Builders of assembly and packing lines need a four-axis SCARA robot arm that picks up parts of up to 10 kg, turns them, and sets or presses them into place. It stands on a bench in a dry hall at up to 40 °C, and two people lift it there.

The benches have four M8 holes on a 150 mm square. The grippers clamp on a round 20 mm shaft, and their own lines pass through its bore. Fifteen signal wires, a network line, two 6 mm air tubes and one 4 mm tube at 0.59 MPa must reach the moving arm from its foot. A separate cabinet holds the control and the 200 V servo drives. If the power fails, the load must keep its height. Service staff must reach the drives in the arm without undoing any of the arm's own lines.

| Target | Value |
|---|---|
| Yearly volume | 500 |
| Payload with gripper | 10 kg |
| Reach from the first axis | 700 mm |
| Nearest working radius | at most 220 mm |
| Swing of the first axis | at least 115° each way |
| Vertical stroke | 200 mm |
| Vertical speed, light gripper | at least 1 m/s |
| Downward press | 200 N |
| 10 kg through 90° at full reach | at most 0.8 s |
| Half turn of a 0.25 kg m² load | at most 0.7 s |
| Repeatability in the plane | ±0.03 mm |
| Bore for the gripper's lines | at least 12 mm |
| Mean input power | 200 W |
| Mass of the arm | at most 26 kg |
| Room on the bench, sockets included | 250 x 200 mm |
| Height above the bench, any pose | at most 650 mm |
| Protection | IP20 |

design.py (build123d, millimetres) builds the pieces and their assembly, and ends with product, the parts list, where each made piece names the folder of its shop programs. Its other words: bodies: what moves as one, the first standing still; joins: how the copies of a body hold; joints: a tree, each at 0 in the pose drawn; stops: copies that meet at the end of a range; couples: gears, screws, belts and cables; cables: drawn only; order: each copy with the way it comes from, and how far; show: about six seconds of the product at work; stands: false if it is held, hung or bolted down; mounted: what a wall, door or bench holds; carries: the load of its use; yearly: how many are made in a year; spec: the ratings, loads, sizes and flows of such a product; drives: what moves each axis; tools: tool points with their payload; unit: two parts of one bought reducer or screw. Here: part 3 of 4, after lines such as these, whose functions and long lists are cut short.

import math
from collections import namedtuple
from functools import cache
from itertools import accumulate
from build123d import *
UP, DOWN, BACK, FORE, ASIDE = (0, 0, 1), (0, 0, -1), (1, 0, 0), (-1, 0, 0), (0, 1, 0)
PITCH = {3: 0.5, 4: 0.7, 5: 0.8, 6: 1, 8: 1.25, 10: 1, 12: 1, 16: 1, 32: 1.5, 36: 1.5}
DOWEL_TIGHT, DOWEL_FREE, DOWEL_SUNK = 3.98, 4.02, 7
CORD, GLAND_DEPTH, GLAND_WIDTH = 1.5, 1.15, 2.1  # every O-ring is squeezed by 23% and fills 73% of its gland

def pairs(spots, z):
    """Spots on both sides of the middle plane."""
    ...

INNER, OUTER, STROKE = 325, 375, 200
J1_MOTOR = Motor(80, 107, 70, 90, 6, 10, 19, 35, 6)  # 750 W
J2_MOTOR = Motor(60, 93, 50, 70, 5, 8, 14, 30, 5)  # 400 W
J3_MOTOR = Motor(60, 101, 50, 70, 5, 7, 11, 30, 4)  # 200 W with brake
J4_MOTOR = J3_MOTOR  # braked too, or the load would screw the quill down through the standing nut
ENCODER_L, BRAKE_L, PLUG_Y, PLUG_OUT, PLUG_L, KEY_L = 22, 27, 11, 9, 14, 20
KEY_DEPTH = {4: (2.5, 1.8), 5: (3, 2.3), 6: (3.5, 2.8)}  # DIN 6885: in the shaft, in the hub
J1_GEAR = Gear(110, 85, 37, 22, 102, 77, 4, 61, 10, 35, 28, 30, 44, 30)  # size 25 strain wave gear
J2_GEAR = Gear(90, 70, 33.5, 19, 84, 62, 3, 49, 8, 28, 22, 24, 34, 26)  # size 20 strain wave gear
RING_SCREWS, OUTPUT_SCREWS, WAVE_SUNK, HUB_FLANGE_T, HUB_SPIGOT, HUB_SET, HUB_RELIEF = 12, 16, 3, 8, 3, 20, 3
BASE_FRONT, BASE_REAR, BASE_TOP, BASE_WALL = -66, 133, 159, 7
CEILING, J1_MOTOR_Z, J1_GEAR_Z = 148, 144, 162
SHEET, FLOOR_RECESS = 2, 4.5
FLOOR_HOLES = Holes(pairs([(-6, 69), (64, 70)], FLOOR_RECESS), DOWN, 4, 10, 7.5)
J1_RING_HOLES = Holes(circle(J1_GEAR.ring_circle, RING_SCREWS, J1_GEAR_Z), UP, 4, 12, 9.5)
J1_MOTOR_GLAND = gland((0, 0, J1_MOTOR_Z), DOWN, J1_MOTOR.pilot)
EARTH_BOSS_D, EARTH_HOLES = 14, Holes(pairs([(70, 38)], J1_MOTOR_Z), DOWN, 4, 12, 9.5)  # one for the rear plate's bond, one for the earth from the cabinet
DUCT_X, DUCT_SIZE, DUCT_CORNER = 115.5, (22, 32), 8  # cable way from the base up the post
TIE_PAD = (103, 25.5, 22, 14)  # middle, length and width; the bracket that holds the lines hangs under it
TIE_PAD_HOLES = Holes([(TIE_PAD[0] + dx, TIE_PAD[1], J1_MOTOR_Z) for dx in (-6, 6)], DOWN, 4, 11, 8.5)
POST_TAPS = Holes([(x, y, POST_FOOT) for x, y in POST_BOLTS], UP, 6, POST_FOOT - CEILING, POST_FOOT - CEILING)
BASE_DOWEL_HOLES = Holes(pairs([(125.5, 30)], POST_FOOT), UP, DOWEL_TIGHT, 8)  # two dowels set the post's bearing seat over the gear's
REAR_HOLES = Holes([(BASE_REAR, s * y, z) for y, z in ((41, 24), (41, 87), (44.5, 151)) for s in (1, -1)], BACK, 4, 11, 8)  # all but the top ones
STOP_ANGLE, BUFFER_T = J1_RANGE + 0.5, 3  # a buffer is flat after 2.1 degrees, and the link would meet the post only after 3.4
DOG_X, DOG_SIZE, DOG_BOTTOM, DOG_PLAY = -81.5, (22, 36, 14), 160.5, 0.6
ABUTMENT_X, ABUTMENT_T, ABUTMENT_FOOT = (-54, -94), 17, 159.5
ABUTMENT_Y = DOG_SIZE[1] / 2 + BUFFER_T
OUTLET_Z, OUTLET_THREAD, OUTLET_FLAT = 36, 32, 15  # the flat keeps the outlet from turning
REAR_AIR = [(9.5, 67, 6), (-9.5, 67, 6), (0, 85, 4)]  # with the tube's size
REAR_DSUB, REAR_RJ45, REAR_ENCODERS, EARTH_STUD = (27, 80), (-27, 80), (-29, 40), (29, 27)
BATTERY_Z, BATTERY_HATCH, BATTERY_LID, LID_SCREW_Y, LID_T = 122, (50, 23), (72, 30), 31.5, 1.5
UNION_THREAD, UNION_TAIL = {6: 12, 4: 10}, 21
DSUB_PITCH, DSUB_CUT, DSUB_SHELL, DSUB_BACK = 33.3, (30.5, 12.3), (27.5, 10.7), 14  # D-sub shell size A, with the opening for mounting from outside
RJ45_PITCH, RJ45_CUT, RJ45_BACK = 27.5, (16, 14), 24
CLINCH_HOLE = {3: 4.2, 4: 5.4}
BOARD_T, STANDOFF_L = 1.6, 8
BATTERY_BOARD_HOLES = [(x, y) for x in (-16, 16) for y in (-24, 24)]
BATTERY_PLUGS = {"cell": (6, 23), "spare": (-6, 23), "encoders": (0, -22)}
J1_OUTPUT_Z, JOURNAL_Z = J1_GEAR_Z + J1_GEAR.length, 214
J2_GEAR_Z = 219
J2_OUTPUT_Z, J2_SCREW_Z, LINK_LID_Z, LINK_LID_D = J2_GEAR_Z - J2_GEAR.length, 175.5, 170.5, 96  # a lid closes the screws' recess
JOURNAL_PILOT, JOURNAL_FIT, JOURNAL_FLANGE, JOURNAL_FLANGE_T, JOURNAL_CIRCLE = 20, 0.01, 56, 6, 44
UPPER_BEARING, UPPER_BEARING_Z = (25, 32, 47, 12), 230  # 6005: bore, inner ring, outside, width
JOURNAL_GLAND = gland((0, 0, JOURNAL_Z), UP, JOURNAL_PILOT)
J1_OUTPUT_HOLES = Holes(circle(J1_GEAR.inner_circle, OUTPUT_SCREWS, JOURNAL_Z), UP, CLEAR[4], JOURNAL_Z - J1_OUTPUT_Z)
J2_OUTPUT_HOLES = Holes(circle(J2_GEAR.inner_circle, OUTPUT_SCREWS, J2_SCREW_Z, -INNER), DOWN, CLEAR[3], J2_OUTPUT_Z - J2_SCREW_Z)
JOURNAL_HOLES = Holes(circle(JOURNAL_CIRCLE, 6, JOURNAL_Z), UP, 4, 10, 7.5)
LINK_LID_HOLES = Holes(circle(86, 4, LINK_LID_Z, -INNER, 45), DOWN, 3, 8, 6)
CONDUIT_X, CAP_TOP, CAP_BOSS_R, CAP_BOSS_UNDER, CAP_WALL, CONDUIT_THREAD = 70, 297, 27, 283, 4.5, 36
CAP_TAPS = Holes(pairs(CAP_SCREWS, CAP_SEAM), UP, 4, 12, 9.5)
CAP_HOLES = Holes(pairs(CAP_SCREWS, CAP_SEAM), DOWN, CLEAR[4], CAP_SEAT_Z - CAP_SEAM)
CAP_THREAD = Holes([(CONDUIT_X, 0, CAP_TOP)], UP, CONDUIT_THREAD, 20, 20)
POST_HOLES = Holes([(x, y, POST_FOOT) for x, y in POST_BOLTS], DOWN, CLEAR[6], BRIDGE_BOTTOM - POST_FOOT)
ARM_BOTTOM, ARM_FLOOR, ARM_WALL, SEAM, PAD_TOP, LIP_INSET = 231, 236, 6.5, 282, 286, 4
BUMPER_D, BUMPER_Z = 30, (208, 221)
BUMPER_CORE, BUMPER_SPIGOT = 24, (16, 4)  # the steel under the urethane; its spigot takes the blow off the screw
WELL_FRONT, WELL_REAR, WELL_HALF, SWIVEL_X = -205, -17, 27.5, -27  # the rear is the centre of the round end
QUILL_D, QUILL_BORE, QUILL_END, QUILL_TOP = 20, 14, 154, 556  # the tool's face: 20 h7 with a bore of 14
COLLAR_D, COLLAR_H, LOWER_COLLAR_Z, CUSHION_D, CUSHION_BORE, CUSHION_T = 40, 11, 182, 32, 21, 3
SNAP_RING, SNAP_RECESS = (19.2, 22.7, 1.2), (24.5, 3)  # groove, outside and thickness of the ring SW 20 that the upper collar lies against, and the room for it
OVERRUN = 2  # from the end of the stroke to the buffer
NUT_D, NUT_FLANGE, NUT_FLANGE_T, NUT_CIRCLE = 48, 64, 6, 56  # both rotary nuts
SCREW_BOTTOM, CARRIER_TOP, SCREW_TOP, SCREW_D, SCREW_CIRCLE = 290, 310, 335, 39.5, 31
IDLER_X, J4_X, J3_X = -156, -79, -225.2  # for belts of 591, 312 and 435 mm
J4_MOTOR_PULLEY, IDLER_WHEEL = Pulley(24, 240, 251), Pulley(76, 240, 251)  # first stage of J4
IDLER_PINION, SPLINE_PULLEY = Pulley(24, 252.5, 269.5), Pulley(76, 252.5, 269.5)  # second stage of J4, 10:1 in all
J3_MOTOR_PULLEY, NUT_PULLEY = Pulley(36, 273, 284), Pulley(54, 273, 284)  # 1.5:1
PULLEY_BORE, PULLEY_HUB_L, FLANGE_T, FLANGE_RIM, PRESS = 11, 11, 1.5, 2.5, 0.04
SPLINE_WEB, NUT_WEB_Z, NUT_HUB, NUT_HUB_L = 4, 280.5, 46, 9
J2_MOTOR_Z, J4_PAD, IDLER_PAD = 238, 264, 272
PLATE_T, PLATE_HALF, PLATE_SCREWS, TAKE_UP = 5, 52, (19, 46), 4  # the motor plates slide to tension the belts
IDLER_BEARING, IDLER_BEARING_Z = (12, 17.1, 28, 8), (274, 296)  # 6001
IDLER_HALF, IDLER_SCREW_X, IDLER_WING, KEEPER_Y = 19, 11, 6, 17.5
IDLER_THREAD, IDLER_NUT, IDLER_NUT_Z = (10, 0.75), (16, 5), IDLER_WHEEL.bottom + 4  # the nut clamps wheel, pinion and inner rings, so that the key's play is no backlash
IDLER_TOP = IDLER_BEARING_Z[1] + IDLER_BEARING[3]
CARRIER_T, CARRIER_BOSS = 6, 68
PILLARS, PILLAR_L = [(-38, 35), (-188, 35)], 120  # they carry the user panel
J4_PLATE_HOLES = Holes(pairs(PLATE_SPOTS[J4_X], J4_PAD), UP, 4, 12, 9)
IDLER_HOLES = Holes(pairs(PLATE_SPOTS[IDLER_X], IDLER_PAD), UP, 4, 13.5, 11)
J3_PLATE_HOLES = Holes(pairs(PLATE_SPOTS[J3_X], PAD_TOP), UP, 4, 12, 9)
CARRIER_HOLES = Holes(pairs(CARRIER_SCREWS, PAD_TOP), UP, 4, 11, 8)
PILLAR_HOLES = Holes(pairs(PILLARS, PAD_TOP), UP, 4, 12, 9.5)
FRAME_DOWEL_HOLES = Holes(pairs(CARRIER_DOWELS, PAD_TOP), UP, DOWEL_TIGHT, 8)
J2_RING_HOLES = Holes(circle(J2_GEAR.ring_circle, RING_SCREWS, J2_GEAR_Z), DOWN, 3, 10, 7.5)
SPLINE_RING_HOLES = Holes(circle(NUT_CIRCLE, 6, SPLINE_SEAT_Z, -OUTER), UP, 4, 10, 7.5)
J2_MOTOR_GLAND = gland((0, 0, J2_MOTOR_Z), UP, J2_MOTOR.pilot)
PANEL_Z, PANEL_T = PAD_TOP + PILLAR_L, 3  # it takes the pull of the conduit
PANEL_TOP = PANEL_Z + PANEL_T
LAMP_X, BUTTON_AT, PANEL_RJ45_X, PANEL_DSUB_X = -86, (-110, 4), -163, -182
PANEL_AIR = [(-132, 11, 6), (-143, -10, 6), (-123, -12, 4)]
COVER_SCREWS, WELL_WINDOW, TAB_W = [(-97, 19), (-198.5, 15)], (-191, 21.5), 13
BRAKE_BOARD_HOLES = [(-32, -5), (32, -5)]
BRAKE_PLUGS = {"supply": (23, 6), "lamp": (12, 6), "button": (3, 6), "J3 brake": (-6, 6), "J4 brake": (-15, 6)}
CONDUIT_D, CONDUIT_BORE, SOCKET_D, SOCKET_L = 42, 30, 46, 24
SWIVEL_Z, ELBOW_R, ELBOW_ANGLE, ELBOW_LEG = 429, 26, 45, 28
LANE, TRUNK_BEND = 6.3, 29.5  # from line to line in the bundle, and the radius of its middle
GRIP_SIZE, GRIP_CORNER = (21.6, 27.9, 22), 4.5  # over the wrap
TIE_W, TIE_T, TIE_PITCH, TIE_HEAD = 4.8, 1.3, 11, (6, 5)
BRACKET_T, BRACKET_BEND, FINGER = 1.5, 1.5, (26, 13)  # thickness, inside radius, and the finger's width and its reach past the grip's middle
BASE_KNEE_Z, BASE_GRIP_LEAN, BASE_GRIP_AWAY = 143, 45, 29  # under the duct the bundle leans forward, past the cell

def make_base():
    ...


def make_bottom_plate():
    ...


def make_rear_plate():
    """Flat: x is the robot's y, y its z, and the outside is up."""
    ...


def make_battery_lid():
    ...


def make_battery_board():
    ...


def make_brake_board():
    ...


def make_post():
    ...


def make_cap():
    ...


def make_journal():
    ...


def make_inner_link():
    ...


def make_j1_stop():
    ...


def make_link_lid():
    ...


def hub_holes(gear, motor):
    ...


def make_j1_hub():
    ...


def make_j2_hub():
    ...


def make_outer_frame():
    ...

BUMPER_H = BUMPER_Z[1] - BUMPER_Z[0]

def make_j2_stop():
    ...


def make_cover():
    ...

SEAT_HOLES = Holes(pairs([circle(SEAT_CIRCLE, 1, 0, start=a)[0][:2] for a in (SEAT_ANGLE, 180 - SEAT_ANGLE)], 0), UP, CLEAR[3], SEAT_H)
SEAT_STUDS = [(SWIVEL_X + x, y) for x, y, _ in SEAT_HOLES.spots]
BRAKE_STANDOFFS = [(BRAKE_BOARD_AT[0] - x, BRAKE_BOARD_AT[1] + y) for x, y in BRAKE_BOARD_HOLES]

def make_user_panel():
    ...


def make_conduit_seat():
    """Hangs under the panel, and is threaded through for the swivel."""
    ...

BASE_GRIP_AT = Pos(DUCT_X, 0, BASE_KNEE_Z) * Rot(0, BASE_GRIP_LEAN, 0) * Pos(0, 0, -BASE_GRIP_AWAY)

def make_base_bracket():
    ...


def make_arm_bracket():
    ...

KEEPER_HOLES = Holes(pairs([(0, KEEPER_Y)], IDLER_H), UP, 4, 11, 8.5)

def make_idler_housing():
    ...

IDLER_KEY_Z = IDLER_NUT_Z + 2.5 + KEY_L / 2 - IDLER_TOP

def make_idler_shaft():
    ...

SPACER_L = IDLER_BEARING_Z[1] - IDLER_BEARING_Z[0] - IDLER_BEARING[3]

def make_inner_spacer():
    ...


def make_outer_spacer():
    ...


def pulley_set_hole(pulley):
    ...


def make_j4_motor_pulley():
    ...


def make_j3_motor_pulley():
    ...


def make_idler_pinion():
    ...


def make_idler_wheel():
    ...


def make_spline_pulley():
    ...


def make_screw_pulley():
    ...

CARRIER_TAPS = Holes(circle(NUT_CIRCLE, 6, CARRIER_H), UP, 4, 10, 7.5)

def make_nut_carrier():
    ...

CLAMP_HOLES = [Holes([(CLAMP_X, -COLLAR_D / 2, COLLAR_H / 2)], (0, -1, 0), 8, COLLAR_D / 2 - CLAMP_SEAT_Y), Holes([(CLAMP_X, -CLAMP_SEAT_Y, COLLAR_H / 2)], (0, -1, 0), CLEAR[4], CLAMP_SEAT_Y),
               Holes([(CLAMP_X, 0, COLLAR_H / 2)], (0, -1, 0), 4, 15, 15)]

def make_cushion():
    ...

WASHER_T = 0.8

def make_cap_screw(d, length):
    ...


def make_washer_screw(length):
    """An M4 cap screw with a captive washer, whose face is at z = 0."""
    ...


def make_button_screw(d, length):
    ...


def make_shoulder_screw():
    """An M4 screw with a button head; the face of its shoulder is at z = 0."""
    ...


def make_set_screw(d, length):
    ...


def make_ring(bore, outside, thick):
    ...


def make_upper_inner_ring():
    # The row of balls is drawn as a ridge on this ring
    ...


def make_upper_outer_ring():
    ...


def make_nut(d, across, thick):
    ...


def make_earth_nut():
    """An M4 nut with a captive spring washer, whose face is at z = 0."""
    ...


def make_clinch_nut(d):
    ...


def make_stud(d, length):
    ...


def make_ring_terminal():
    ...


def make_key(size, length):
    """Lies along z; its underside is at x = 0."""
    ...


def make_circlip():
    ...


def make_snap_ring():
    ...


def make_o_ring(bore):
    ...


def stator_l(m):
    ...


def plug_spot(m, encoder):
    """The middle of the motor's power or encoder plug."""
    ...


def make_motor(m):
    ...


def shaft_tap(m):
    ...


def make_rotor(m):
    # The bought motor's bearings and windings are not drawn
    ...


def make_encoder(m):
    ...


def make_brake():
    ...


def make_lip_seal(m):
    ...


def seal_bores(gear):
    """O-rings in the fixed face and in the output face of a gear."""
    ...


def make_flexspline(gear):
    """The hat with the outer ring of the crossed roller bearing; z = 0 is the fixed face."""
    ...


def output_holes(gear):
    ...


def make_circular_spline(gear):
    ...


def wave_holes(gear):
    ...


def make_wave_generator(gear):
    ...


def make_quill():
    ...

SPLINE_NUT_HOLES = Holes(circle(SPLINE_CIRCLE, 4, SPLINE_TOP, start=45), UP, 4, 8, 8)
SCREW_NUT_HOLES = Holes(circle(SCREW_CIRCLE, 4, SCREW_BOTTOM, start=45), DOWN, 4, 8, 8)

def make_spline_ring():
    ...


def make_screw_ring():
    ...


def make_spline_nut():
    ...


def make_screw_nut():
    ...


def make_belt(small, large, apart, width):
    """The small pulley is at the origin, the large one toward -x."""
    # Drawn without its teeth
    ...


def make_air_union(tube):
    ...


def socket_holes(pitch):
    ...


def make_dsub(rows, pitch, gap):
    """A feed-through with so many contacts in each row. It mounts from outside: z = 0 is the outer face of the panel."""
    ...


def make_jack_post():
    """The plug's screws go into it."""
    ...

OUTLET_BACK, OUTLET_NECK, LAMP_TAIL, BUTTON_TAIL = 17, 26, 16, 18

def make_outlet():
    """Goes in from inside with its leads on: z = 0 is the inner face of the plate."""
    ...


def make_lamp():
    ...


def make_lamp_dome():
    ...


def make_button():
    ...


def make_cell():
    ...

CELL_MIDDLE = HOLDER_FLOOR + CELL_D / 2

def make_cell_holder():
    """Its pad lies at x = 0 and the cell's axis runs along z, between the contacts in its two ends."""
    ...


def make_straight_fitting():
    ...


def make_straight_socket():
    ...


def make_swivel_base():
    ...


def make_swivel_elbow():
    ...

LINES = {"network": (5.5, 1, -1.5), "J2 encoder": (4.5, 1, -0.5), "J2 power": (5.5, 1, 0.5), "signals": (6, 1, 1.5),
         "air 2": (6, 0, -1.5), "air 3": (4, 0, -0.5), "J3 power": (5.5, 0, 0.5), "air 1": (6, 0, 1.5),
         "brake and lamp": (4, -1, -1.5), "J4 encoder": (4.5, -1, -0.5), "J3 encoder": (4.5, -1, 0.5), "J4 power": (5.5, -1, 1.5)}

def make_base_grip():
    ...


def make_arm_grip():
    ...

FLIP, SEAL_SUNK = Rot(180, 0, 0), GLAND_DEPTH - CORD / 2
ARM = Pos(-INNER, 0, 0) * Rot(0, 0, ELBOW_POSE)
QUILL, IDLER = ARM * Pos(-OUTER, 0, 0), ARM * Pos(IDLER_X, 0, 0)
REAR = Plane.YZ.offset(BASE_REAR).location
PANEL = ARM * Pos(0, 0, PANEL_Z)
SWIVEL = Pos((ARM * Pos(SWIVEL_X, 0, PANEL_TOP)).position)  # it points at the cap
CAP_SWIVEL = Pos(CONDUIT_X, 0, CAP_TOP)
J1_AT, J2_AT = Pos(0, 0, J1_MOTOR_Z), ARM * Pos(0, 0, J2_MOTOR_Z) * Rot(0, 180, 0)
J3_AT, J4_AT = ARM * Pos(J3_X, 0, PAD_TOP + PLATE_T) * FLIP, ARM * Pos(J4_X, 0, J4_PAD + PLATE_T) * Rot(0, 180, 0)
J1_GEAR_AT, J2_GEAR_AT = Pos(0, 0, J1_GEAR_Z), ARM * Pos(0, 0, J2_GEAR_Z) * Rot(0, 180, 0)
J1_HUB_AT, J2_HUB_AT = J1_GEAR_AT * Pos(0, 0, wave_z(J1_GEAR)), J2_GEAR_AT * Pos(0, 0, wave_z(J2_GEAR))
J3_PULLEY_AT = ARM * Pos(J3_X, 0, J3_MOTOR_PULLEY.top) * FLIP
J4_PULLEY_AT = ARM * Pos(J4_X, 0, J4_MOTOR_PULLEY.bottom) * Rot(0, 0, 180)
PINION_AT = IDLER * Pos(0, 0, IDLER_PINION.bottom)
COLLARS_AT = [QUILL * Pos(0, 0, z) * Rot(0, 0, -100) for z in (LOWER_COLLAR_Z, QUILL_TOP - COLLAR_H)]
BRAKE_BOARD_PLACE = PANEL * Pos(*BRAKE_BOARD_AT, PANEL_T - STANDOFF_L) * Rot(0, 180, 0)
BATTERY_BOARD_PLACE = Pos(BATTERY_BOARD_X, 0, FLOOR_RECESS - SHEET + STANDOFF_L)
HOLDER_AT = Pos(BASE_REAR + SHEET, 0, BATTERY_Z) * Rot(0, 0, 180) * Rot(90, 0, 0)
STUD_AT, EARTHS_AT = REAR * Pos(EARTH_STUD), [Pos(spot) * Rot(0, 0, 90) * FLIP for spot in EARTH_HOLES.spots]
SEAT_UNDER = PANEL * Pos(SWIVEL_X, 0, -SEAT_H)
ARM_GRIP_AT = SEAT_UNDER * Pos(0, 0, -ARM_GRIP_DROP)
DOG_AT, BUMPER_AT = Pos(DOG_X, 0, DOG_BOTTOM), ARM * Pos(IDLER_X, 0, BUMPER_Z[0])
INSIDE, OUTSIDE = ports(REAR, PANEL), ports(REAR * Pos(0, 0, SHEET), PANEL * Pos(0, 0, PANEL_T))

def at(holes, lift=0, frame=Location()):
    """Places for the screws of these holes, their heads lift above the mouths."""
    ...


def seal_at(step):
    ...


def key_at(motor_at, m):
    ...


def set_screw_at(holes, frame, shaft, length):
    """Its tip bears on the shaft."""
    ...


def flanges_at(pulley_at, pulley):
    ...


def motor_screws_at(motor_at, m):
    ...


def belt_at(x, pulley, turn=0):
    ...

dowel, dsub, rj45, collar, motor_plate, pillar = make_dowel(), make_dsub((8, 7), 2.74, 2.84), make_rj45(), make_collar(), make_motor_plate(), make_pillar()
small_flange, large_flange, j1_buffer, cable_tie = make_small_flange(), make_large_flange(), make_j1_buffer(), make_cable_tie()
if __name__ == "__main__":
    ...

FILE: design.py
    standoff, terminal, jack_post = make_ring(3, CLINCH_HOLE[3], STANDOFF_L), make_ring_terminal(), make_jack_post()
    idler_inner, idler_outer = make_ring(*IDLER_BEARING[:2], IDLER_BEARING[3]), make_ring(IDLER_BEARING[1] + 0.1, *IDLER_BEARING[2:])
    assembly = Compound(children=[
        Pos() * make_base(),  # Base
        Pos(0, 0, FLOOR_RECESS - SHEET) * make_bottom_plate(),  # Bottom plate
        *[p * make_button_screw(4, 8) for p in at(FLOOR_HOLES, SHEET)],  # Bottom plate screw
        *[BATTERY_BOARD_PLACE * Pos(x, y, -STANDOFF_L) * standoff for x, y in BATTERY_BOARD_HOLES],  # Standoff
        BATTERY_BOARD_PLACE * make_battery_board(),  # Battery board
        *[BATTERY_BOARD_PLACE * Pos(x, y, BOARD_T) * make_button_screw(3, 6) for x, y in BATTERY_BOARD_HOLES],  # Board screw
        REAR * make_rear_plate(),  # Rear plate
        *[p * make_button_screw(4, 8) for p in at(REAR_HOLES, SHEET)],  # Rear plate screw
        REAR * Pos(0, OUTLET_Z) * make_outlet(),  # Cable outlet
        REAR * Pos(0, OUTLET_Z, SHEET) * Rot(0, 0, 90) * make_nut(OUTLET_THREAD, 36, 5),  # Outlet nut
        STUD_AT * Pos(0, 0, SHEET) * FLIP * make_stud(4, 10),  # Earth stud
        *[p * terminal for p in [STUD_AT * Rot(0, 180, 0), *EARTHS_AT]],  # Earth terminal
        STUD_AT * Pos(0, 0, -0.8) * FLIP * make_earth_nut(),  # Earth nut
        *[p * make_washer_screw(10) for p in at(EARTH_HOLES, 0.8)],  # Earth screw
        *[REAR * Pos(s * LID_SCREW_Y, BATTERY_Z) * FLIP * make_clinch_nut(3) for s in (1, -1)],  # Lid nut
        REAR * Pos(0, BATTERY_Z, SHEET) * make_battery_lid(),  # Battery lid
        *[REAR * Pos(s * LID_SCREW_Y, BATTERY_Z, SHEET + LID_T) * make_button_screw(3, 6) for s in (1, -1)],  # Battery lid screw
        HOLDER_AT * make_cell_holder(),  # Cell holder
        HOLDER_AT * Pos(CELL_MIDDLE, 0, 0) * make_cell(),  # Backup cell
        *[p * dsub for p in OUTSIDE["signal"]],  # Signal socket
        OUTSIDE["encoders"][0] * make_dsub((9, 9, 8), 2.29, 1.98),  # Encoder socket
        *[p * jack_post for q in OUTSIDE["signal"] + OUTSIDE["encoders"] for p in at(socket_holes(DSUB_PITCH), 1, q)],  # Jack post
        *[p * Rot(180, 0, 30) * make_nut(3, 5.5, 2.4) for q in INSIDE["signal"] + INSIDE["encoders"] for p in at(socket_holes(DSUB_PITCH), 0, q)],  # Jack nut
        *[p * rj45 for p in INSIDE["network"]],  # Network socket
        *[p * make_button_screw(3, 6) for q in OUTSIDE["network"] for p in at(socket_holes(RJ45_PITCH), 0, q)],  # Socket screw
        *[p * make_air_union(6) for p in OUTSIDE[6]],  # Large air union
        *[p * make_air_union(4) for p in OUTSIDE[4]],  # Small air union
        *[p * FLIP * make_nut(12, 14, 3) for p in [*INSIDE[6], PANEL * Pos(*BUTTON_AT)]],  # Large panel nut
        *[p * FLIP * make_nut(10, 12, 3) for p in INSIDE[4]],  # Small panel nut
        Pos(TIE_PAD[0], 0, J1_MOTOR_Z) * make_base_bracket(),  # Base bracket
        *[p * make_cap_screw(4, 8) for p in at(TIE_PAD_HOLES, BRACKET_T)],  # Bracket screw
        BASE_GRIP_AT * make_base_grip(),  # Base cable grip
        *[p * Pos(0, 0, s * TIE_PITCH / 2) * cable_tie for p in (BASE_GRIP_AT, ARM_GRIP_AT) for s in (1, -1)],  # Cable tie
        *[Rot(0, 0, s * STOP_ANGLE) * Pos(DOG_X, s * (BUFFER_T / 2 - ABUTMENT_Y), ABUTMENT_FOOT) * j1_buffer for s in (1, -1)],  # J1 buffer
        J1_AT * make_motor(J1_MOTOR),  # J1 motor
        J1_AT * make_rotor(J1_MOTOR),  # J1 rotor
        J1_AT * make_encoder(J1_MOTOR),  # J1 encoder
        J1_AT * Pos(0, 0, -2) * make_lip_seal(J1_MOTOR),  # J1 shaft seal
        seal_at(J1_MOTOR_GLAND) * make_o_ring(J1_MOTOR.pilot),  # J1 motor seal
        *[p * make_cap_screw(6, 20) for p in motor_screws_at(J1_AT, J1_MOTOR)],  # J1 motor screw
        key_at(J1_AT, J1_MOTOR) * make_key(J1_MOTOR.key, KEY_L),  # J1 key
        J1_HUB_AT * make_j1_hub(),  # J1 hub
        J1_HUB_AT * Pos(0, 0, HUB_SPIGOT) * make_cap_screw(6, 20),  # J1 hub screw
        set_screw_at(hub_holes(J1_GEAR, J1_MOTOR)[1], J1_HUB_AT, J1_MOTOR.shaft, 5) * make_set_screw(4, 5),  # Hub set screw
        J1_GEAR_AT * make_flexspline(J1_GEAR),  # J1 flexspline
        J1_GEAR_AT * make_circular_spline(J1_GEAR),  # J1 circular spline
        J1_GEAR_AT * make_wave_generator(J1_GEAR),  # J1 wave generator
        J1_GEAR_AT * Pos(0, 0, SEAL_SUNK) * make_o_ring(seal_bores(J1_GEAR)[0]),  # J1 fixed seal
        J1_GEAR_AT * Pos(0, 0, J1_GEAR.length - SEAL_SUNK) * make_o_ring(seal_bores(J1_GEAR)[1]),  # J1 output seal
        *[p * make_cap_screw(4, 30) for p in at(J1_RING_HOLES, J1_GEAR.ring)],  # J1 ring screw
        *[p * make_cap_screw(4, 12) for p in at(wave_holes(J1_GEAR), 0, J1_GEAR_AT)],  # J1 wave screw
        Pos() * make_inner_link(),  # Inner link
        *[p * make_cap_screw(4, 25) for p in at(J1_OUTPUT_HOLES)],  # J1 output screw
        DOG_AT * make_j1_stop(),  # J1 stop
        *[p * Pos(0, 0, 8) * FLIP * make_cap_screw(8, 20) for p in (DOG_AT, BUMPER_AT)],  # Stop screw

        Pos(0, 0, JOURNAL_Z) * make_journal(),  # Journal
        seal_at(JOURNAL_GLAND) * make_o_ring(JOURNAL_PILOT),  # Journal seal
        *[p * make_cap_screw(4, 12) for p in at(JOURNAL_HOLES, JOURNAL_FLANGE_T)],  # Journal screw
        Pos(0, 0, UPPER_BEARING_Z) * make_upper_inner_ring(),  # Upper bearing inner ring
        Pos(0, 0, UPPER_BEARING_Z) * make_upper_outer_ring(),  # Upper bearing outer ring
        Pos(0, 0, UPPER_BEARING_Z + UPPER_BEARING[3]) * make_circlip(),  # Circlip
        Pos() * make_post(),  # Post
        *[p * dowel for p in at(FRAME_DOWEL_HOLES, -DOWEL_SUNK, ARM) + at(BASE_DOWEL_HOLES, -DOWEL_SUNK)],  # Dowel
        *[p * make_cap_screw(6, 80) for p in at(POST_TAPS, POST_HOLES.depth)],  # Post bolt
        Pos() * make_cap(),  # Cap
        *[p * make_cap_screw(4, 12) for p in at(CAP_TAPS, CAP_HOLES.depth)],  # Cap screw
        CAP_SWIVEL * make_straight_fitting(),  # Straight fitting
        CAP_SWIVEL * make_straight_socket(),  # Straight socket
        *[p * make_cap_screw(3, 16) for p in at(J2_OUTPUT_HOLES)],  # J2 output screw
        Pos(-INNER, 0, LINK_LID_Z - LID_T) * make_link_lid(),  # Link lid
        *[p * make_button_screw(3, 6) for p in at(LINK_LID_HOLES, LID_T)],  # Link lid screw
        ARM * make_outer_frame(),  # Outer frame
        BUMPER_AT * make_j2_stop(),  # J2 stop
        BUMPER_AT * make_ring(BUMPER_CORE + 0.04, BUMPER_D, BUMPER_H),  # J2 buffer
        J2_AT * make_motor(J2_MOTOR),  # J2 motor
        J2_AT * make_rotor(J2_MOTOR),  # J2 rotor
        J2_AT * make_encoder(J2_MOTOR),  # J2 encoder
        J2_AT * Pos(0, 0, -2) * make_lip_seal(J2_MOTOR),  # J2 shaft seal
        ARM * seal_at(J2_MOTOR_GLAND) * make_o_ring(J2_MOTOR.pilot),  # J2 motor seal
        *[p * make_cap_screw(5, 16) for p in motor_screws_at(J2_AT, J2_MOTOR)],  # J2 motor screw
        key_at(J2_AT, J2_MOTOR) * make_key(J2_MOTOR.key, KEY_L),  # J2 key
        J2_HUB_AT * make_j2_hub(),  # J2 hub
        J2_HUB_AT * Pos(0, 0, HUB_SPIGOT) * make_cap_screw(5, 25),  # J2 hub screw
        set_screw_at(hub_holes(J2_GEAR, J2_MOTOR)[1], J2_HUB_AT, J2_MOTOR.shaft, 5) * make_set_screw(4, 5),  # Hub set screw
        J2_GEAR_AT * make_flexspline(J2_GEAR),  # J2 flexspline
        Pos(-INNER, 0, J2_GEAR_Z) * FLIP * make_circular_spline(J2_GEAR),  # J2 circular spline
        J2_GEAR_AT * make_wave_generator(J2_GEAR),  # J2 wave generator
        J2_GEAR_AT * Pos(0, 0, SEAL_SUNK) * make_o_ring(seal_bores(J2_GEAR)[0]),  # J2 fixed seal
        J2_GEAR_AT * Pos(0, 0, J2_GEAR.length - SEAL_SUNK) * make_o_ring(seal_bores(J2_GEAR)[1]),  # J2 output seal
        *[p * make_cap_screw(3, 25) for p in at(J2_RING_HOLES, J2_GEAR.ring, ARM)],  # J2 ring screw
        *[p * make_cap_screw(3, 10) for p in at(wave_holes(J2_GEAR), 0, J2_GEAR_AT)],  # J2 wave screw
        *[ARM * Pos(x, 0, z) * motor_plate for x, z in ((J4_X, J4_PAD), (J3_X, PAD_TOP))],  # Motor plate
        *[p * make_washer_screw(12) for p in at(J4_PLATE_HOLES, PLATE_T, ARM) + at(J3_PLATE_HOLES, PLATE_T, ARM)],  # Plate screw
        *[p * make_cap_screw(5, 12) for p in motor_screws_at(J4_AT, J4_MOTOR) + motor_screws_at(J3_AT, J3_MOTOR)],  # Motor screw
        J4_AT * make_motor(J4_MOTOR),  # J4 motor
        J4_AT * make_rotor(J4_MOTOR),  # J4 rotor
        J4_AT * make_brake(),  # J4 brake
        J4_AT * make_encoder(J4_MOTOR),  # J4 encoder
        J3_AT * make_motor(J3_MOTOR),  # J3 motor
        J3_AT * make_rotor(J3_MOTOR),  # J3 rotor
        J3_AT * make_brake(),  # J3 brake
        J3_AT * make_encoder(J3_MOTOR),  # J3 encoder
        *[key_at(p, J3_MOTOR) * make_key(4, KEY_L) for p in (J4_AT, J3_AT)],  # Pulley key
        J4_PULLEY_AT * make_j4_motor_pulley(),  # J4 motor pulley
        J3_PULLEY_AT * make_j3_motor_pulley(),  # J3 motor pulley
        *[set_screw_at(pulley_set_hole(w), p, PULLEY_BORE, 4) * make_set_screw(4, 4) for w, p in ((J4_MOTOR_PULLEY, J4_PULLEY_AT), (J3_MOTOR_PULLEY, J3_PULLEY_AT))],  # Pulley set screw
        *[p * small_flange for p in flanges_at(J4_PULLEY_AT, J4_MOTOR_PULLEY) + flanges_at(PINION_AT, IDLER_PINION)],  # Small flange
        *[p * large_flange for p in flanges_at(J3_PULLEY_AT, J3_MOTOR_PULLEY)],  # Large flange
        IDLER * Pos(0, 0, IDLER_PAD) * make_idler_housing(),  # Idler housing
        *[p * make_washer_screw(16) for p in at(IDLER_HOLES, IDLER_WING, ARM)],  # Idler screw
        *[p * make_washer_screw(8) for p in at(KEEPER_HOLES, 0, IDLER * Pos(0, 0, IDLER_PAD))],  # Keeper screw
        *[IDLER * Pos(0, 0, z) * idler_inner for z in IDLER_BEARING_Z],  # Idler inner ring
        *[IDLER * Pos(0, 0, z) * idler_outer for z in IDLER_BEARING_Z],  # Idler outer ring
        IDLER * Pos(0, 0, IDLER_BEARING_Z[1] - SPACER_L) * make_inner_spacer(),  # Inner spacer
        IDLER * Pos(0, 0, IDLER_BEARING_Z[1] - SPACER_L) * make_outer_spacer(),  # Outer spacer
        IDLER * Pos(0, 0, IDLER_TOP) * make_idler_shaft(),  # Idler shaft
        IDLER * Pos(PULLEY_BORE / 2 - KEY_DEPTH[4][0], 0, IDLER_TOP + IDLER_KEY_Z) * make_key(4, KEY_L),  # Pulley key
        PINION_AT * make_idler_pinion(),  # Idler pinion
        IDLER * Pos(0, 0, IDLER_WHEEL.bottom) * make_idler_wheel(),  # Idler wheel
        IDLER * Pos(0, 0, IDLER_NUT_Z) * FLIP * make_nut(IDLER_THREAD[0], *IDLER_NUT),  # Idler nut
        belt_at(J4_X, J4_MOTOR_PULLEY) * make_belt(J4_MOTOR_PULLEY, IDLER_WHEEL, J4_X - IDLER_X, 9),  # J4 first belt
        belt_at(IDLER_X, IDLER_PINION) * make_belt(IDLER_PINION, SPLINE_PULLEY, IDLER_X + OUTER, 15),  # J4 second belt
        belt_at(J3_X, J3_MOTOR_PULLEY) * make_belt(J3_MOTOR_PULLEY, NUT_PULLEY, J3_X + OUTER, 9),  # J3 belt
        QUILL * make_spline_ring(),  # Spline nut ring
        QUILL * make_spline_nut(),  # Spline nut
        QUILL * Pos(0, 0, SPLINE_PULLEY.bottom) * make_spline_pulley(),  # Spline pulley
        *[p * make_cap_screw(4, 10) for p in at(SPLINE_NUT_HOLES, SPLINE_WEB, QUILL)],  # Spline pulley screw
        QUILL * Pos(0, 0, PAD_TOP) * make_nut_carrier(),  # Nut carrier
        *[p * make_cap_screw(4, 12) for p in at(CARRIER_HOLES, CARRIER_T, ARM)],  # Carrier screw
        QUILL * make_screw_ring(),  # Screw nut ring
        QUILL * make_screw_nut(),  # Screw nut
        QUILL * Pos(0, 0, NUT_PULLEY.bottom) * make_screw_pulley(),  # Screw pulley
        *[p * make_cap_screw(4, 16) for p in at(SCREW_NUT_HOLES, SCREW_BOTTOM - NUT_WEB_Z, QUILL)],  # Screw pulley screw
        *[p * make_cap_screw(4, 12) for p in at(SPLINE_RING_HOLES, NUT_FLANGE_T, ARM) + at(CARRIER_TAPS, NUT_FLANGE_T, QUILL * Pos(0, 0, PAD_TOP))],  # Nut ring screw
        QUILL * Pos(0, 0, QUILL_END) * make_quill(),  # Quill
        *[p * collar for p in COLLARS_AT],  # Collar
        *[at(CLAMP_HOLES[1], 0, p)[0] * make_cap_screw(4, 12) for p in COLLARS_AT],  # Collar screw
        COLLARS_AT[1] * Pos(0, 0, COLLAR_H - SNAP_RECESS[1]) * make_snap_ring(),  # Snap ring
        COLLARS_AT[0] * Pos(0, 0, COLLAR_H) * make_cushion(),  # Cushion
        QUILL * Pos(0, 0, SCREW_TOP) * make_ring(CUSHION_BORE, CUSHION_D, QUILL_TOP - COLLAR_H - STROKE - OVERRUN - SCREW_TOP),  # J3 buffer
        *[p * pillar for p in at(PILLAR_HOLES, 0, ARM)],  # Pillar
        PANEL * make_user_panel(),  # User panel
        *[p * make_button_screw(4, 8) for p in at(PILLAR_HOLES, PILLAR_L + PANEL_T, ARM)],  # Panel screw
        *[PANEL * Pos(spot) * FLIP * make_clinch_nut(4) for spot in pairs(COVER_SCREWS, 0)],  # Cover nut
        *[PANEL * Pos(x, y, PANEL_T) * FLIP * standoff for x, y in BRAKE_STANDOFFS],  # Standoff
        BRAKE_BOARD_PLACE * make_brake_board(),  # Brake board
        *[BRAKE_BOARD_PLACE * Pos(x, y, BOARD_T) * make_button_screw(3, 6) for x, y in BRAKE_BOARD_HOLES],  # Board screw
        PANEL * Pos(LAMP_X, 0, PANEL_T) * make_lamp(),  # Lamp
        PANEL * Pos(LAMP_X, 0, PANEL_T) * make_lamp_dome(),  # Lamp dome
        PANEL * Pos(LAMP_X, 0) * FLIP * make_nut(16, 19, 3),  # Lamp nut
        PANEL * Pos(*BUTTON_AT, PANEL_T) * make_button(),  # Brake button
        PANEL * Pos(SWIVEL_X, 0) * make_conduit_seat(),  # Conduit seat
        *[PANEL * Pos(x, y, PANEL_T) * FLIP * make_stud(3, 20) for x, y in SEAT_STUDS],  # Seat stud
        SEAT_UNDER * make_arm_bracket(),  # Arm bracket
        *[SEAT_UNDER * Pos(x, y, -BRACKET_T * (y > 0)) * FLIP * make_nut(3, 5.5, 2.4) for x, y, _ in SEAT_HOLES.spots],  # Seat nut
        ARM_GRIP_AT * make_arm_grip(),  # Arm cable grip
        SWIVEL * make_swivel_base(),  # Swivel base
        SWIVEL * make_swivel_elbow(),  # Swivel elbow
        ARM * make_cover(),  # Cover
        *[PANEL * Pos(spot) * make_shoulder_screw() for spot in pairs(COVER_SCREWS, PANEL_T)],  # Cover screw
    ])


# Harness


def bends(corners, radius):
    """Points and directions along straight runs whose corners are rounded."""
    corners = [Vector(c) for c in corners]
    way = [(corners[0], (corners[1] - corners[0]).normalized())]
    for a, b, c in zip(corners, corners[1:], corners[2:]):
        u, v = (b - a).normalized(), (c - b).normalized()
        half = math.radians(u.get_angle(v)) / 2
        way += [(b - u * radius * math.tan(half), u), (b + (v - u).normalized() * radius * (1 / math.cos(half) - 1), (u + v).normalized()), (b + v * radius * math.tan(half), v)]
    way.append((corners[-1], (corners[-1] - corners[-2]).normalized()))
    return way[:1] + [p for p, q in zip(way[1:], way[2:]) if min((q[0] - p[0]).length, (p[0] - corners[0]).length) > 1.5] + way[-1:]


def run(body, d, start, way, end, frame=Location()):
    """A stretch of cable on one body, bent to a little over three diameters. start and end are mouths: a spot and the direction out of it."""
    (a, a_out), (first, *corners, last), (b, b_out) = start, way, end
    corners = [a, Vector(a) + Vector(a_out) * first, *corners, Vector(b) + Vector(b_out) * last, b]
    return [(body, *step) for step in bends([(frame * Pos(c)).position for c in corners], 3.3 * d)]


def cable(d, finish, *stretches):
    return {"d": d, "finish": finish, "through": [[body, [round(v, 2) for v in p], [round(v, 3) for v in way]] for stretch in stretches for body, p, way in stretch]}


def elbow_step(degrees, leg=0):
    turn = math.radians(degrees)
    way = Vector(math.sin(turn), 0, math.cos(turn))
    return "swivel", SWIVEL.position + Vector(ELBOW_R * (1 - way.Z), 0, SWIVEL_Z - PANEL_TOP + ELBOW_R * way.X) + way * leg, -way


ARCH = [("cap swivel", Vector(CONDUIT_X, 0, CAP_TOP + SOCKET_L), Vector(UP)), ("cap swivel", Vector(55, 0, 428), Vector(-0.27, 0, 0.96)), ("inner link", Vector(-14, 0, 519), Vector(-0.86, 0, 0.51)),
        ("inner link", Vector(-135, -2, 547), Vector(-1, 0, 0)), ("inner link", Vector(-250, -5, 519), Vector(-0.9, 0, -0.44)), elbow_step(ELBOW_ANGLE, ELBOW_LEG)]
TRUNK = [*[("base", *step) for step in bends([(BASE_GRIP_AT * Pos(0, 0, GRIP_SIZE[2] / 2)).position, (DUCT_X, 0, BASE_KNEE_Z), (DUCT_X, 0, 254), (CONDUIT_X, 0, 266), (CONDUIT_X, 0, CAP_TOP)], TRUNK_BEND)], *ARCH,
         elbow_step(ELBOW_ANGLE), elbow_step(ELBOW_ANGLE / 2), elbow_step(0)]

# The ways of the cables from mouth to mouth: how far they run straight out of the first, their corners, and how far straight into the second
BASE_WAYS = {
    "network": (12, (85, -18, 89), 10), "J2 encoder": (11, (97, -21, 70), (88, -10, 92), 9), "J2 power": (13, (85, 3, 94), 7), "signals": (4, (92, 22, 76), 14),
    "air 2": (7, (79, -10, 89), 10), "air 3": (8, (90, -2, 92), 17), "J3 power": (14, (78, 3, 85), 9), "air 1": (6, (95, 10, 71), 20), "brake and lamp": (6, (77, -28, 79), 9),
    "J4 encoder": (11, (68, -6, 95), 10), "J3 encoder": (11, (74, -2, 79), 12), "J4 power": (12, (75, 9, 84), 16), "J1 power": (7, (89, 4, 40), 11), "J1 encoder": (3, (84, -15, 40), 8),
    "cell": (4, (103, 24, 103), (88, 24, 81), 30), "backup": (7, (106, -31, 34), 4), "earth": (6, (90, -18, 53), (86, -22, 66), 9), "earth bond": (2, (116, 41, 92), (99, 37, 127), 5),
}
ARM_WAYS = {
    "network": (14, (-26, -51, 347), (-85, -49, 350), (-139, -20, 352), 17), "J2 encoder": (4, (-34, -4, 363), 7), "J2 power": (3, (-36, 5, 348), 12),
    "signals": (12, (-24, 50, 338), (-114, 46, 345), (-166, 13, 369), 14), "air 2": (13, (-19, -43, 339), (-51, -47, 342), (-116, -33, 361), 14),
    "air 3": (16, (-30, -46, 333), (-87, -38, 340), (-120, -22, 357), 3), "J3 power": (15, (-25, 44, 312), (-52, 46, 314), (-92, 37, 318), 6),
    "air 1": (14, (-18, 45, 329), (-49, 44, 332), (-108, 39, 346), 11), "brake and lamp": (11, (-23, -35, 354), (-37, -43, 361), (-76, -36, 369), 10),
    "J4 encoder": (6, (-23, -20, 342), (-35, -46, 328), (-77, -50, 334), 9), "J3 encoder": (8, (-19, 25, 339), (-30, 44, 322), (-104, 34, 339), (-155, 19, 372), 4),
    "J4 power": (14, (-21, 45, 349), (-75, 43, 351), (-111, 29, 350), 16), "lamp": (5, (-99, -16, 375), 11), "button": (6, (-106, -7, 382), 7),
    "J3 brake": (5, (-103, -14, 378), (-123, -12, 370), 13), "J4 brake": (5, (-117, 0, 367), (-118, 1, 340), 4),
}


def behind(back, y, z):
    """The mouth of a connector on the rear plate."""
    return (BASE_REAR - back, y, z), FORE


def under(x, y, tail):
    """The mouth of a connector on the user panel."""
    return (x, y, PANEL_TOP - tail), DOWN


def mouth(place, out):
    return place.position, (Rot(place.orientation) * Pos(out)).position


def motor_plug(motor_at, m, encoder, out):
    """A lead leaves its plug square to the motor, along it or aside."""
    return mouth(motor_at * Pos(plug_spot(m, encoder) + Vector([a * b / 2 for a, b in zip(out, (PLUG_OUT, 12, PLUG_L))])), out)


def base_mouths():
    """Where each cable in the base starts; those that stay there have their end and their diameter too."""
    outlet = lambda y, z: behind(OUTLET_BACK, y, OUTLET_Z + z)
    encoders = lambda y, z: behind(DSUB_BACK - SHEET, REAR_ENCODERS[0] + y, REAR_ENCODERS[1] + z)
    plug = lambda name: mouth(BATTERY_BOARD_PLACE * Pos(*BATTERY_PLUGS[name], BOARD_T + 6), UP)
    lug = lambda place: mouth(place * Pos(0, 11.5, 2), ASIDE)
    starts = {**{f"air {k}": behind(UNION_TAIL - SHEET, y, z) for k, (y, z, _) in enumerate(REAR_AIR, 1)}, "network": behind(RJ45_BACK, *REAR_RJ45), "signals": behind(DSUB_BACK - SHEET, *REAR_DSUB),
              "J2 power": outlet(0, 10), "J3 power": outlet(3, 2), "J4 power": outlet(10, -1),
              "J2 encoder": encoders(2.5, 10), "J4 encoder": encoders(2.5, 4), "J3 encoder": encoders(2.5, -2), "brake and lamp": encoders(-2.5, 7)}
    stay = {"J1 power": (outlet(3, -8), motor_plug(J1_AT, J1_MOTOR, False, BACK), 6), "J1 encoder": (encoders(2.5, -8), motor_plug(J1_AT, J1_MOTOR, True, BACK), 4.5),
            "cell": (mouth(HOLDER_AT * Pos(14, 0, 19), BACK), plug("cell"), 2), "backup": (plug("encoders"), encoders(-2.5, -4), 2.5),
            "earth": (outlet(-10, 0), lug(EARTHS_AT[1]), 2.5), "earth bond": (lug(STUD_AT * Rot(0, 180, 0)), lug(EARTHS_AT[0]), 2.5)}
    return starts, stay


def arm_mouths():
    """Where each cable in the outer arm ends, about the elbow; those that stay there have their start and their diameter too."""
    j2, j3, j4, board_at = (ARM.inverse() * place for place in (J2_AT, J3_AT, J4_AT, BRAKE_BOARD_PLACE))
    plug = lambda name: mouth(board_at * Pos(*BRAKE_PLUGS[name], BOARD_T + 6), UP)
    brake = lambda motor_at, y: mouth(motor_at * Pos(J3_MOTOR.size / 2, y, -stator_l(J3_MOTOR) - BRAKE_L / 2), BACK)
    ends = {**{f"air {k}": under(x, y, UNION_TAIL) for k, (x, y, _) in enumerate(PANEL_AIR, 1)}, "network": under(PANEL_RJ45_X, 0, PANEL_T + RJ45_BACK), "signals": under(PANEL_DSUB_X, 0, DSUB_BACK),
            "J2 power": motor_plug(j2, J2_MOTOR, False, DOWN), "J2 encoder": motor_plug(j2, J2_MOTOR, True, DOWN), "J3 power": motor_plug(j3, J3_MOTOR, False, BACK),
            "J3 encoder": motor_plug(j3, J3_MOTOR, True, BACK), "J4 power": motor_plug(j4, J4_MOTOR, False, DOWN), "J4 encoder": motor_plug(j4, J4_MOTOR, True, (0, -1, 0)), "brake and lamp": plug("supply")}
    stay = {"lamp": (plug("lamp"), under(LAMP_X, 0, LAMP_TAIL), 2.5), "button": (plug("button"), under(*BUTTON_AT, BUTTON_TAIL), 2.5),
            "J3 brake": (plug("J3 brake"), brake(j3, 14), 2.5), "J4 brake": (plug("J4 brake"), brake(j4, 0), 2.5)}
    return ends, stay


def grip_mouths(name):
    """Where one of the twelve leaves the grip in the base, and that in the outer arm."""
    _, row, column = LINES[name]
    return [mouth(place * Pos(way * row * LANE, column * LANE, -GRIP_SIZE[2] / 2), DOWN) for place, way in ((BASE_GRIP_AT, 1), (ARM.inverse() * ARM_GRIP_AT, -1))]


def sheath(name):
    colours = {"power": "orange rubber", "encoder": "green rubber", "air": "blue plastic", "network": "grey rubber", "signals": "grey rubber", "earth": "yellow rubber", "cell": "red rubber", "backup": "red rubber"}
    return next((colours[word] for word in name.split() if word in colours), "black rubber")


def harness():
    (starts, in_base), (ends, in_arm), cables = base_mouths(), arm_mouths(), [cable(CONDUIT_D, "black plastic", ARCH)]
    for name, (d, row, column) in LINES.items():  # from the rear plate up the post, over the arch, and round the J4 motor
        base_grip, arm_grip = grip_mouths(name)
        over = [(body, p + Vector(way.Z, 0, -way.X) * row * LANE + Vector(0, column * LANE, 0), way) for body, p, way in TRUNK]
        seat = [("outer arm", (PANEL * Pos(SWIVEL_X - row * LANE, column * LANE)).position, Vector(DOWN))]
        cables.append(cable(d, sheath(name), run("base", d, starts[name], BASE_WAYS[name], base_grip), over, seat, run("outer arm", d, arm_grip, ARM_WAYS[name], ends[name], ARM)))
    cables += [cable(d, sheath(name), run("base", d, start, BASE_WAYS[name], end)) for name, (start, end, d) in in_base.items()]
    return cables + [cable(d, sheath(name), run("outer arm", d, start, ARM_WAYS[name], end, ARM)) for name, (start, end, d) in in_arm.items()]


# The product


def made(material, finish, *names):
    return {name: {"folder": name.lower().replace(" ", "_"), "material": material, "finish": finish} for name in names}


def standard(size, *names):
    return {name: {"bought": size} for name in names}


def unit(name, finish, material, grams, *threads, **more):
    return {"bought": name, "finish": finish, "material": material, "grams": grams, **({"threads": list(threads)} if threads else {}), **more}


def thread(male, d, z0, z1, x=0, y=0):
    return {"male": male, "d": d, "pitch": PITCH[d], "from": [x, y, z0], "to": [x, y, z1]}


def tapped(holes):
    return [{"male": False, "d": holes.d, "pitch": PITCH[holes.d], "from": list(spot), "to": list(Vector(spot) - Vector(holes.out) * holes.thread)} for spot in holes.spots]


def servo(axis, name, housing, rotor, encoder, *threads):
    return {f"{axis} motor": unit(name, "dark grey paint", "aluminium", housing), f"{axis} rotor": unit(name, "steel", "steel", rotor, *threads), f"{axis} encoder": unit(name, "black plastic", "PBT", encoder)}


def reducer(axis, name, gear, hat, spline, wave):
    return {f"{axis} flexspline": unit(name, "blackened steel", "steel", hat), f"{axis} circular spline": unit(name, "steel", "steel", spline, *tapped(output_holes(gear))),
            f"{axis} wave generator": unit(name, "steel", "steel", wave), **{f"{axis} {face} seal": {"bought": f"ORING {bore}x{CORD}"} for face, bore in zip(("fixed", "output"), seal_bores(gear))}}


def every(name, last, first=1):
    return [f"{name}-{k}" for k in range(first, last + 1)]


def one(*names):
    return [name if name.startswith("@") or name[-1].isdigit() and "-" in name else f"{name}-1" for name in names]


def put(copies, way, travel, frame=Location()):
    return {"put": one(copies) if isinstance(copies, str) else copies, "from": [round(v, 4) for v in (Rot(frame.orientation) * Pos(way)).position], "travel": travel}


def group(name, first, *steps):
    return {"group": name, "steps": [{"put": one(first) if isinstance(first, str) else first}, *steps]}


def hinge(name, on, moves, place, z, **more):
    return {"name": name, "type": "hinge", "on": on, "moves": moves, "at": list((place * Pos(0, 0, z)).position), "axis": [0, 0, 1], **more}


WHITE, BRIGHT = "#f4f4f2 paint", "aluminium"
BRAKED_SERVO = "AC servo motor 200 W 200 V 0.64 N m, 6500 rpm at most, 60 frame, with 24 V 1.27 N m spring-applied brake and absolute encoder"
PATCH = "with nylon locking patch DIN 267-28"
BALL_SCREW = "ball screw spline 20 x 20 with rotary screw nut and its support bearing"
BALL_SPLINE = "rotary ball spline nut 20 with its support bearing"
STRAIGHT_FITTING, SWIVEL_FITTING = "swivelling straight conduit fitting M36x1.5", "swivelling 45 degree conduit fitting M36x1.5"


def arm_drive(axis, frame, way, set_screw):
    """An arm motor with its seal, key and hub."""
    return group(f"{axis} drive", one(f"{axis} motor", f"{axis} rotor", f"{axis} encoder"), put(f"{axis} shaft seal", way, 45), put(f"{axis} key", BACK, 20, frame),
                 put(f"{axis} hub", way, 40), put(f"{axis} hub screw", way, 30), put(f"Hub set screw-{set_screw}", ASIDE, 15, frame))


def quill_drive(axis, k, frame, pulley_at, flanges, *more):
    """A quill motor on its plate, with its flanged pulley."""
    return [group(f"{axis} pulley", f"{axis} motor pulley", put(flanges[0], DOWN, 20, pulley_at), put(flanges[1], UP, 20, pulley_at)),
            group(f"{axis} drive", one(f"{axis} motor", f"{axis} rotor", f"{axis} brake", f"{axis} encoder"), put(f"Motor plate-{k}", DOWN, 40),
                  put(every("Motor screw", 4 * k, 4 * k - 3), UP, 110), put(f"Pulley key-{k}", BACK, 15, frame),
                  put(f"@{axis} pulley", DOWN, 35), put(f"Pulley set screw-{k}", ASIDE, 15, pulley_at), *more)]


def dsub_on(name, k, out, back):
    return [put(name, out, 20), put(every("Jack post", 2 * k, 2 * k - 1), out, 15), put(every("Jack nut", 2 * k, 2 * k - 1), back, 20)]


def user_lines(k, out, back):
    """Sockets and air unions of the rear plate (1) or of the user panel (2)."""
    return [*dsub_on(f"Signal socket-{k}", k, out, back), put(f"Network socket-{k}", back, 30), put(every("Socket screw", 2 * k, 2 * k - 1), out, 15),
            put([*every("Large air union", 2 * k, 2 * k - 1), f"Small air union-{k}"], out, 30), put([*every("Large panel nut", 2 * k, 2 * k - 1), f"Small panel nut-{k}"], back, 30)]


def aim(j1, j2):
    """Bearing of the cap from the outer arm's swivel."""
    x, y, _ = (Rot(0, 0, j1) * ARM * Rot(0, 0, j2) * Pos(SWIVEL_X, 0)).position
    return math.degrees(math.atan2(-y, CONDUIT_X - x))


def swing(j1, j2, j4, seconds):
    turn = round(aim(j1, j2) - aim(0, 0))
    return {"move": {"J1": j1, "J2": j2, "J4": j4, "cap swivel": turn, "conduit swivel": turn - j1 - j2}, "seconds": seconds}


def belt_on(name):
    return {"put": one(name), "in_place": "wound"}


def led(copies, frame, *moves):
    """A way in of several moves, from the place outward."""
    return {"put": one(copies), "path": [[round(v, 3) for v in (Rot(frame.orientation) * Pos(move)).position] for move in moves]}


def lashed(grip, ties):
    return [{"put": one(grip), "in_place": "wound"}, {"put": ties, "in_place": "tied"}]


product = {
    "name": "Four-axis SCARA arm, 700 mm, 10 kg",
    "yearly": 500,
    "pieces": {
        # The five castings are A356-T6: the foundry heat treats them before machining, which no step lists
        **made("aluminium A356", WHITE, "Base", "Post", "Inner link", "Outer frame"),
        "Cap": {**made("aluminium A356", WHITE, "Cap")["Cap"], "threads": tapped(CAP_THREAD)},
        **made("PC-ABS", "#f4f4f2 plastic", "Cover"),
        **made("steel DC01", WHITE, "Bottom plate", "Battery lid", "Link lid"),
        **made("galvanised steel DX51D", WHITE, "Rear plate"),
        **made("galvanised steel DX51D", "zinc steel", "Base bracket", "Arm bracket"),
        **made("steel DC01", "dark grey paint", "User panel"),
        **made("mild steel S235", "zinc steel", "Motor plate"),
        **made("steel C45", "blackened steel", "Journal", "J1 hub", "J2 hub", "J1 stop", "J2 stop", "Idler shaft", "Inner spacer", "Outer spacer"),
        **made("stainless steel 303", "stainless steel", "Collar"),
        **made("aluminium 6061-T6", BRIGHT, "Idler housing", "Nut carrier", "Conduit seat", "J4 motor pulley", "J3 motor pulley", "Idler pinion", "Idler wheel", "Spline pulley", "Screw pulley", "Small flange", "Large flange"),
        **made("rubber NBR", "black rubber", "Cushion"),
        **made("FR4", "green plastic", "Battery board", "Brake board"),
        **servo("J1", "AC servo motor 750 W 200 V 2.39 N m, 6000 rpm at most, 80 frame, with absolute encoder", 1600, 480, 120, *tapped(shaft_tap(J1_MOTOR))),
        **servo("J2", "AC servo motor 400 W 200 V 1.27 N m, 6500 rpm at most, 60 frame, with absolute encoder", 850, 240, 80, *tapped(shaft_tap(J2_MOTOR))),
        **servo("J3", BRAKED_SERVO, 570, 170, 80), "J3 brake": unit(BRAKED_SERVO, "steel", "steel", 360),
        **servo("J4", BRAKED_SERVO, 570, 170, 80), "J4 brake": unit(BRAKED_SERVO, "steel", "steel", 360),

        **reducer("J1", "strain wave reducer size 25, 80:1, with crossed roller bearing", J1_GEAR, 560, 350, 120),
        **reducer("J2", "strain wave reducer size 20, 50:1, with crossed roller bearing", J2_GEAR, 310, 180, 60),
        "J1 shaft seal": unit("rotary shaft seal 19 x 30 x 5", "black rubber", "rubber NBR", 4),
        "J2 shaft seal": unit("rotary shaft seal 14 x 25 x 5", "black rubber", "rubber NBR", 3),
        **{f"{name} seal": {"bought": f"ORING {bore}x{CORD}"} for name, bore in (("J1 motor", J1_MOTOR.pilot), ("J2 motor", J2_MOTOR.pilot), ("Journal", JOURNAL_PILOT))},
        "Quill": unit(BALL_SCREW, "steel", "bearing steel 100Cr6", 500),
        "Screw nut": unit(BALL_SCREW, "steel", "bearing steel 100Cr6", 270, *tapped(SCREW_NUT_HOLES)),
        "Screw nut ring": unit(BALL_SCREW, "steel", "bearing steel 100Cr6", 190),
        "Spline nut": unit(BALL_SPLINE, "steel", "bearing steel 100Cr6", 310, *tapped(SPLINE_NUT_HOLES)),
        "Spline nut ring": unit(BALL_SPLINE, "steel", "bearing steel 100Cr6", 260),
        "J4 first belt": unit("toothed belt 312-3GT-9", "black rubber", "rubber CR", 7),
        "J4 second belt": unit("toothed belt 591-3GT-15", "black rubber", "rubber CR", 22),
        "J3 belt": unit("toothed belt 435-3GT-9", "black rubber", "rubber CR", 9),
        **standard("BEARING 6005", "Upper bearing inner ring", "Upper bearing outer ring"),  # with C3 clearance
        **standard("BEARING 6001", "Idler inner ring", "Idler outer ring"),
        "Circlip": unit("circlip DIN 471 25 x 1.2", "blackened steel", "spring steel", 2, flexible=True),
        "Snap ring": unit("snap ring SW 20 for shafts, 1.2 thick", "blackened steel", "spring steel", 1, flexible=True),
        **standard("ISO4035 M10x0.75", "Idler nut"),
        "J1 key": unit("parallel key DIN 6885 A 6 x 6 x 20", "steel", "steel C45", 5),
        "J2 key": unit("parallel key DIN 6885 A 5 x 5 x 20", "steel", "steel C45", 4),
        "Pulley key": unit("parallel key DIN 6885 A 4 x 4 x 20", "steel", "steel C45", 2),
        "J1 buffer": unit("urethane pad 22 x 6.5 x 3, 95 Shore A", "light grey plastic", "TPU", 0.5),
        "J2 buffer": unit("urethane sleeve 24 x 30 x 13, 95 Shore A", "light grey plastic", "TPU", 4),
        "J3 buffer": unit("urethane washer 21 x 32 x 8", "black rubber", "TPU", 5),
        "Pillar": unit("hexagon spacer M4 x 120, male and female", "zinc steel", "steel", 50, thread(True, 4, 0, -8), thread(False, 4, PILLAR_L, PILLAR_L - 10)),
        "Cable outlet": unit("metal circular power connector M32 for a jam nut, 19 poles, 400 V 16 A, keyed, with leading earth", "black paint", "aluminium", 70, thread(True, OUTLET_THREAD, 0, OUTLET_NECK)),
        "Outlet nut": unit("locknut M32x1.5", "black paint", "aluminium", 4, thread(False, OUTLET_THREAD, 0, 5)),
        "Encoder socket": unit("screened D-sub feed-through, shell size A, 26 poles, 3 A", "zinc steel", "steel", 14),
        "Earth terminal": unit("tinned ring terminal M4 with toothed ring", "tin", "copper", 1),
        "Earth screw": unit("zinc plated socket cap screw M4x10 with captive conical spring washer", "zinc steel", "steel", 2.2, thread(True, 4, 0, WASHER_T - 10)),
        "Earth nut": unit("zinc plated hexagon nut M4 with captive conical spring washer", "zinc steel", "steel", 1.1, thread(False, 4, WASHER_T, WASHER_T + 3.2)),
        "Backup cell": unit("lithium primary cell ER17330 3.6 V 1.7 Ah", "purple plastic", "steel", 14),
        "Cell holder": unit("self-adhesive holder for one 2/3 A cell, with spring contacts, lead and keyed plug", "black plastic", "PA6", 4),
        "Signal socket": unit("D-sub feed-through DA-15", "zinc steel", "steel", 12),
        "Jack post": unit("D-sub jack post M3", "nickel", "brass", 1.2, thread(True, 3, 0, -8), thread(False, 3, 5.5, 1.5)),
        "Network socket": unit("RJ45 Cat 5e panel coupler with M3 inserts", "grey plastic", "PBT", 10, *tapped(socket_holes(RJ45_PITCH))),
        "Large air union": unit("push-in bulkhead union for 6 mm tube, M12x1", "nickel", "brass", 18, thread(True, 12, 0, -14)),
        "Small air union": unit("push-in bulkhead union for 4 mm tube, M10x1", "nickel", "brass", 12, thread(True, 10, 0, -14)),
        "Large panel nut": unit("panel nut M12x1", "nickel", "brass", 1.4, thread(False, 12, 0, 3)),
        "Small panel nut": unit("panel nut M10x1", "nickel", "brass", 1, thread(False, 10, 0, 3)),
        "Lamp": unit("LED panel indicator 24 V 0.5 W, M16x1", "#1b2333 plastic", "PBT", 10, thread(True, 16, 0, -10), thread(True, 16, 18, 23)),
        "Lamp dome": unit("amber screw-on dome lens M16x1", "#e8950c plastic", "PC", 2.5, thread(False, 16, 18, 24)),
        "Lamp nut": unit("panel nut M16x1", "black plastic", "PA6", 1, thread(False, 16, 0, 3)),
        "Brake button": unit("momentary push button 24 V 2 A, 12 mm", "stainless steel", "stainless steel", 9, thread(True, 12, 0, -10)),
        **{name: unit("silicone tape 22 wide, wound round the lines under their ties", "black rubber", "silicone", 8) for name in ("Base cable grip", "Arm cable grip")},
        "Cable tie": unit("cable tie 4.8 x 160, 220 N, heat stabilised", "black plastic", "PA6", 0.9, flexible=True),
        "Straight fitting": unit(STRAIGHT_FITTING, "black plastic", "PA6", 11, thread(True, CONDUIT_THREAD, 0, -10)),
        "Straight socket": unit(STRAIGHT_FITTING, "black plastic", "PA6", 12),
        "Swivel base": unit(SWIVEL_FITTING, "black plastic", "PA6", 20, thread(True, CONDUIT_THREAD, 0, -9.5)),
        "Swivel elbow": unit(SWIVEL_FITTING, "black plastic", "PA6", 40),
        **standard("ISO4762 M3x10", "J2 wave screw"),
        **standard("ISO4762 M3x16", "J2 output screw"),
        **standard("ISO4762 M3x25", "J2 ring screw"),
        **{name: unit(f"socket cap screw M4x{length} with captive washer", "blackened steel", "steel", grams, thread(True, 4, 0, WASHER_T - length))
           for name, length, grams in (("Keeper screw", 8, 2), ("Plate screw", 12, 2.4), ("Idler screw", 16, 2.8))},
        **standard("ISO4762 M4x8", "Bracket screw"),
        **standard("ISO4762 M4x10", "Spline pulley screw"),
        **standard("ISO4762 M4x12", "J1 wave screw", "Journal screw", "Cap screw", "Carrier screw", "Nut ring screw", "Collar screw"),
        **standard("ISO4762 M4x16", "Screw pulley screw"),
        **standard("ISO4762 M4x25", "J1 output screw"),
        **standard("ISO4762 M4x30", "J1 ring screw"),
        **standard("ISO4762 M5x12", "Motor screw"),
        **standard("ISO4762 M5x16", "J2 motor screw"),
        **standard("ISO4762 M5x25", "J2 hub screw"),
        **standard("ISO4762 M6x20", "J1 motor screw", "J1 hub screw"),
        **standard("ISO4762 M6x80", "Post bolt"),
        **standard("ISO7380 M3x6", "Board screw", "Battery lid screw", "Socket screw"),
        **standard(f"ISO4762 M8x20 {PATCH}", "Stop screw"),
        **standard(f"ISO7380 M3x6 {PATCH}", "Link lid screw"),
        **standard(f"ISO7380 M4x8 {PATCH}", "Bottom plate screw", "Rear plate screw", "Panel screw"),
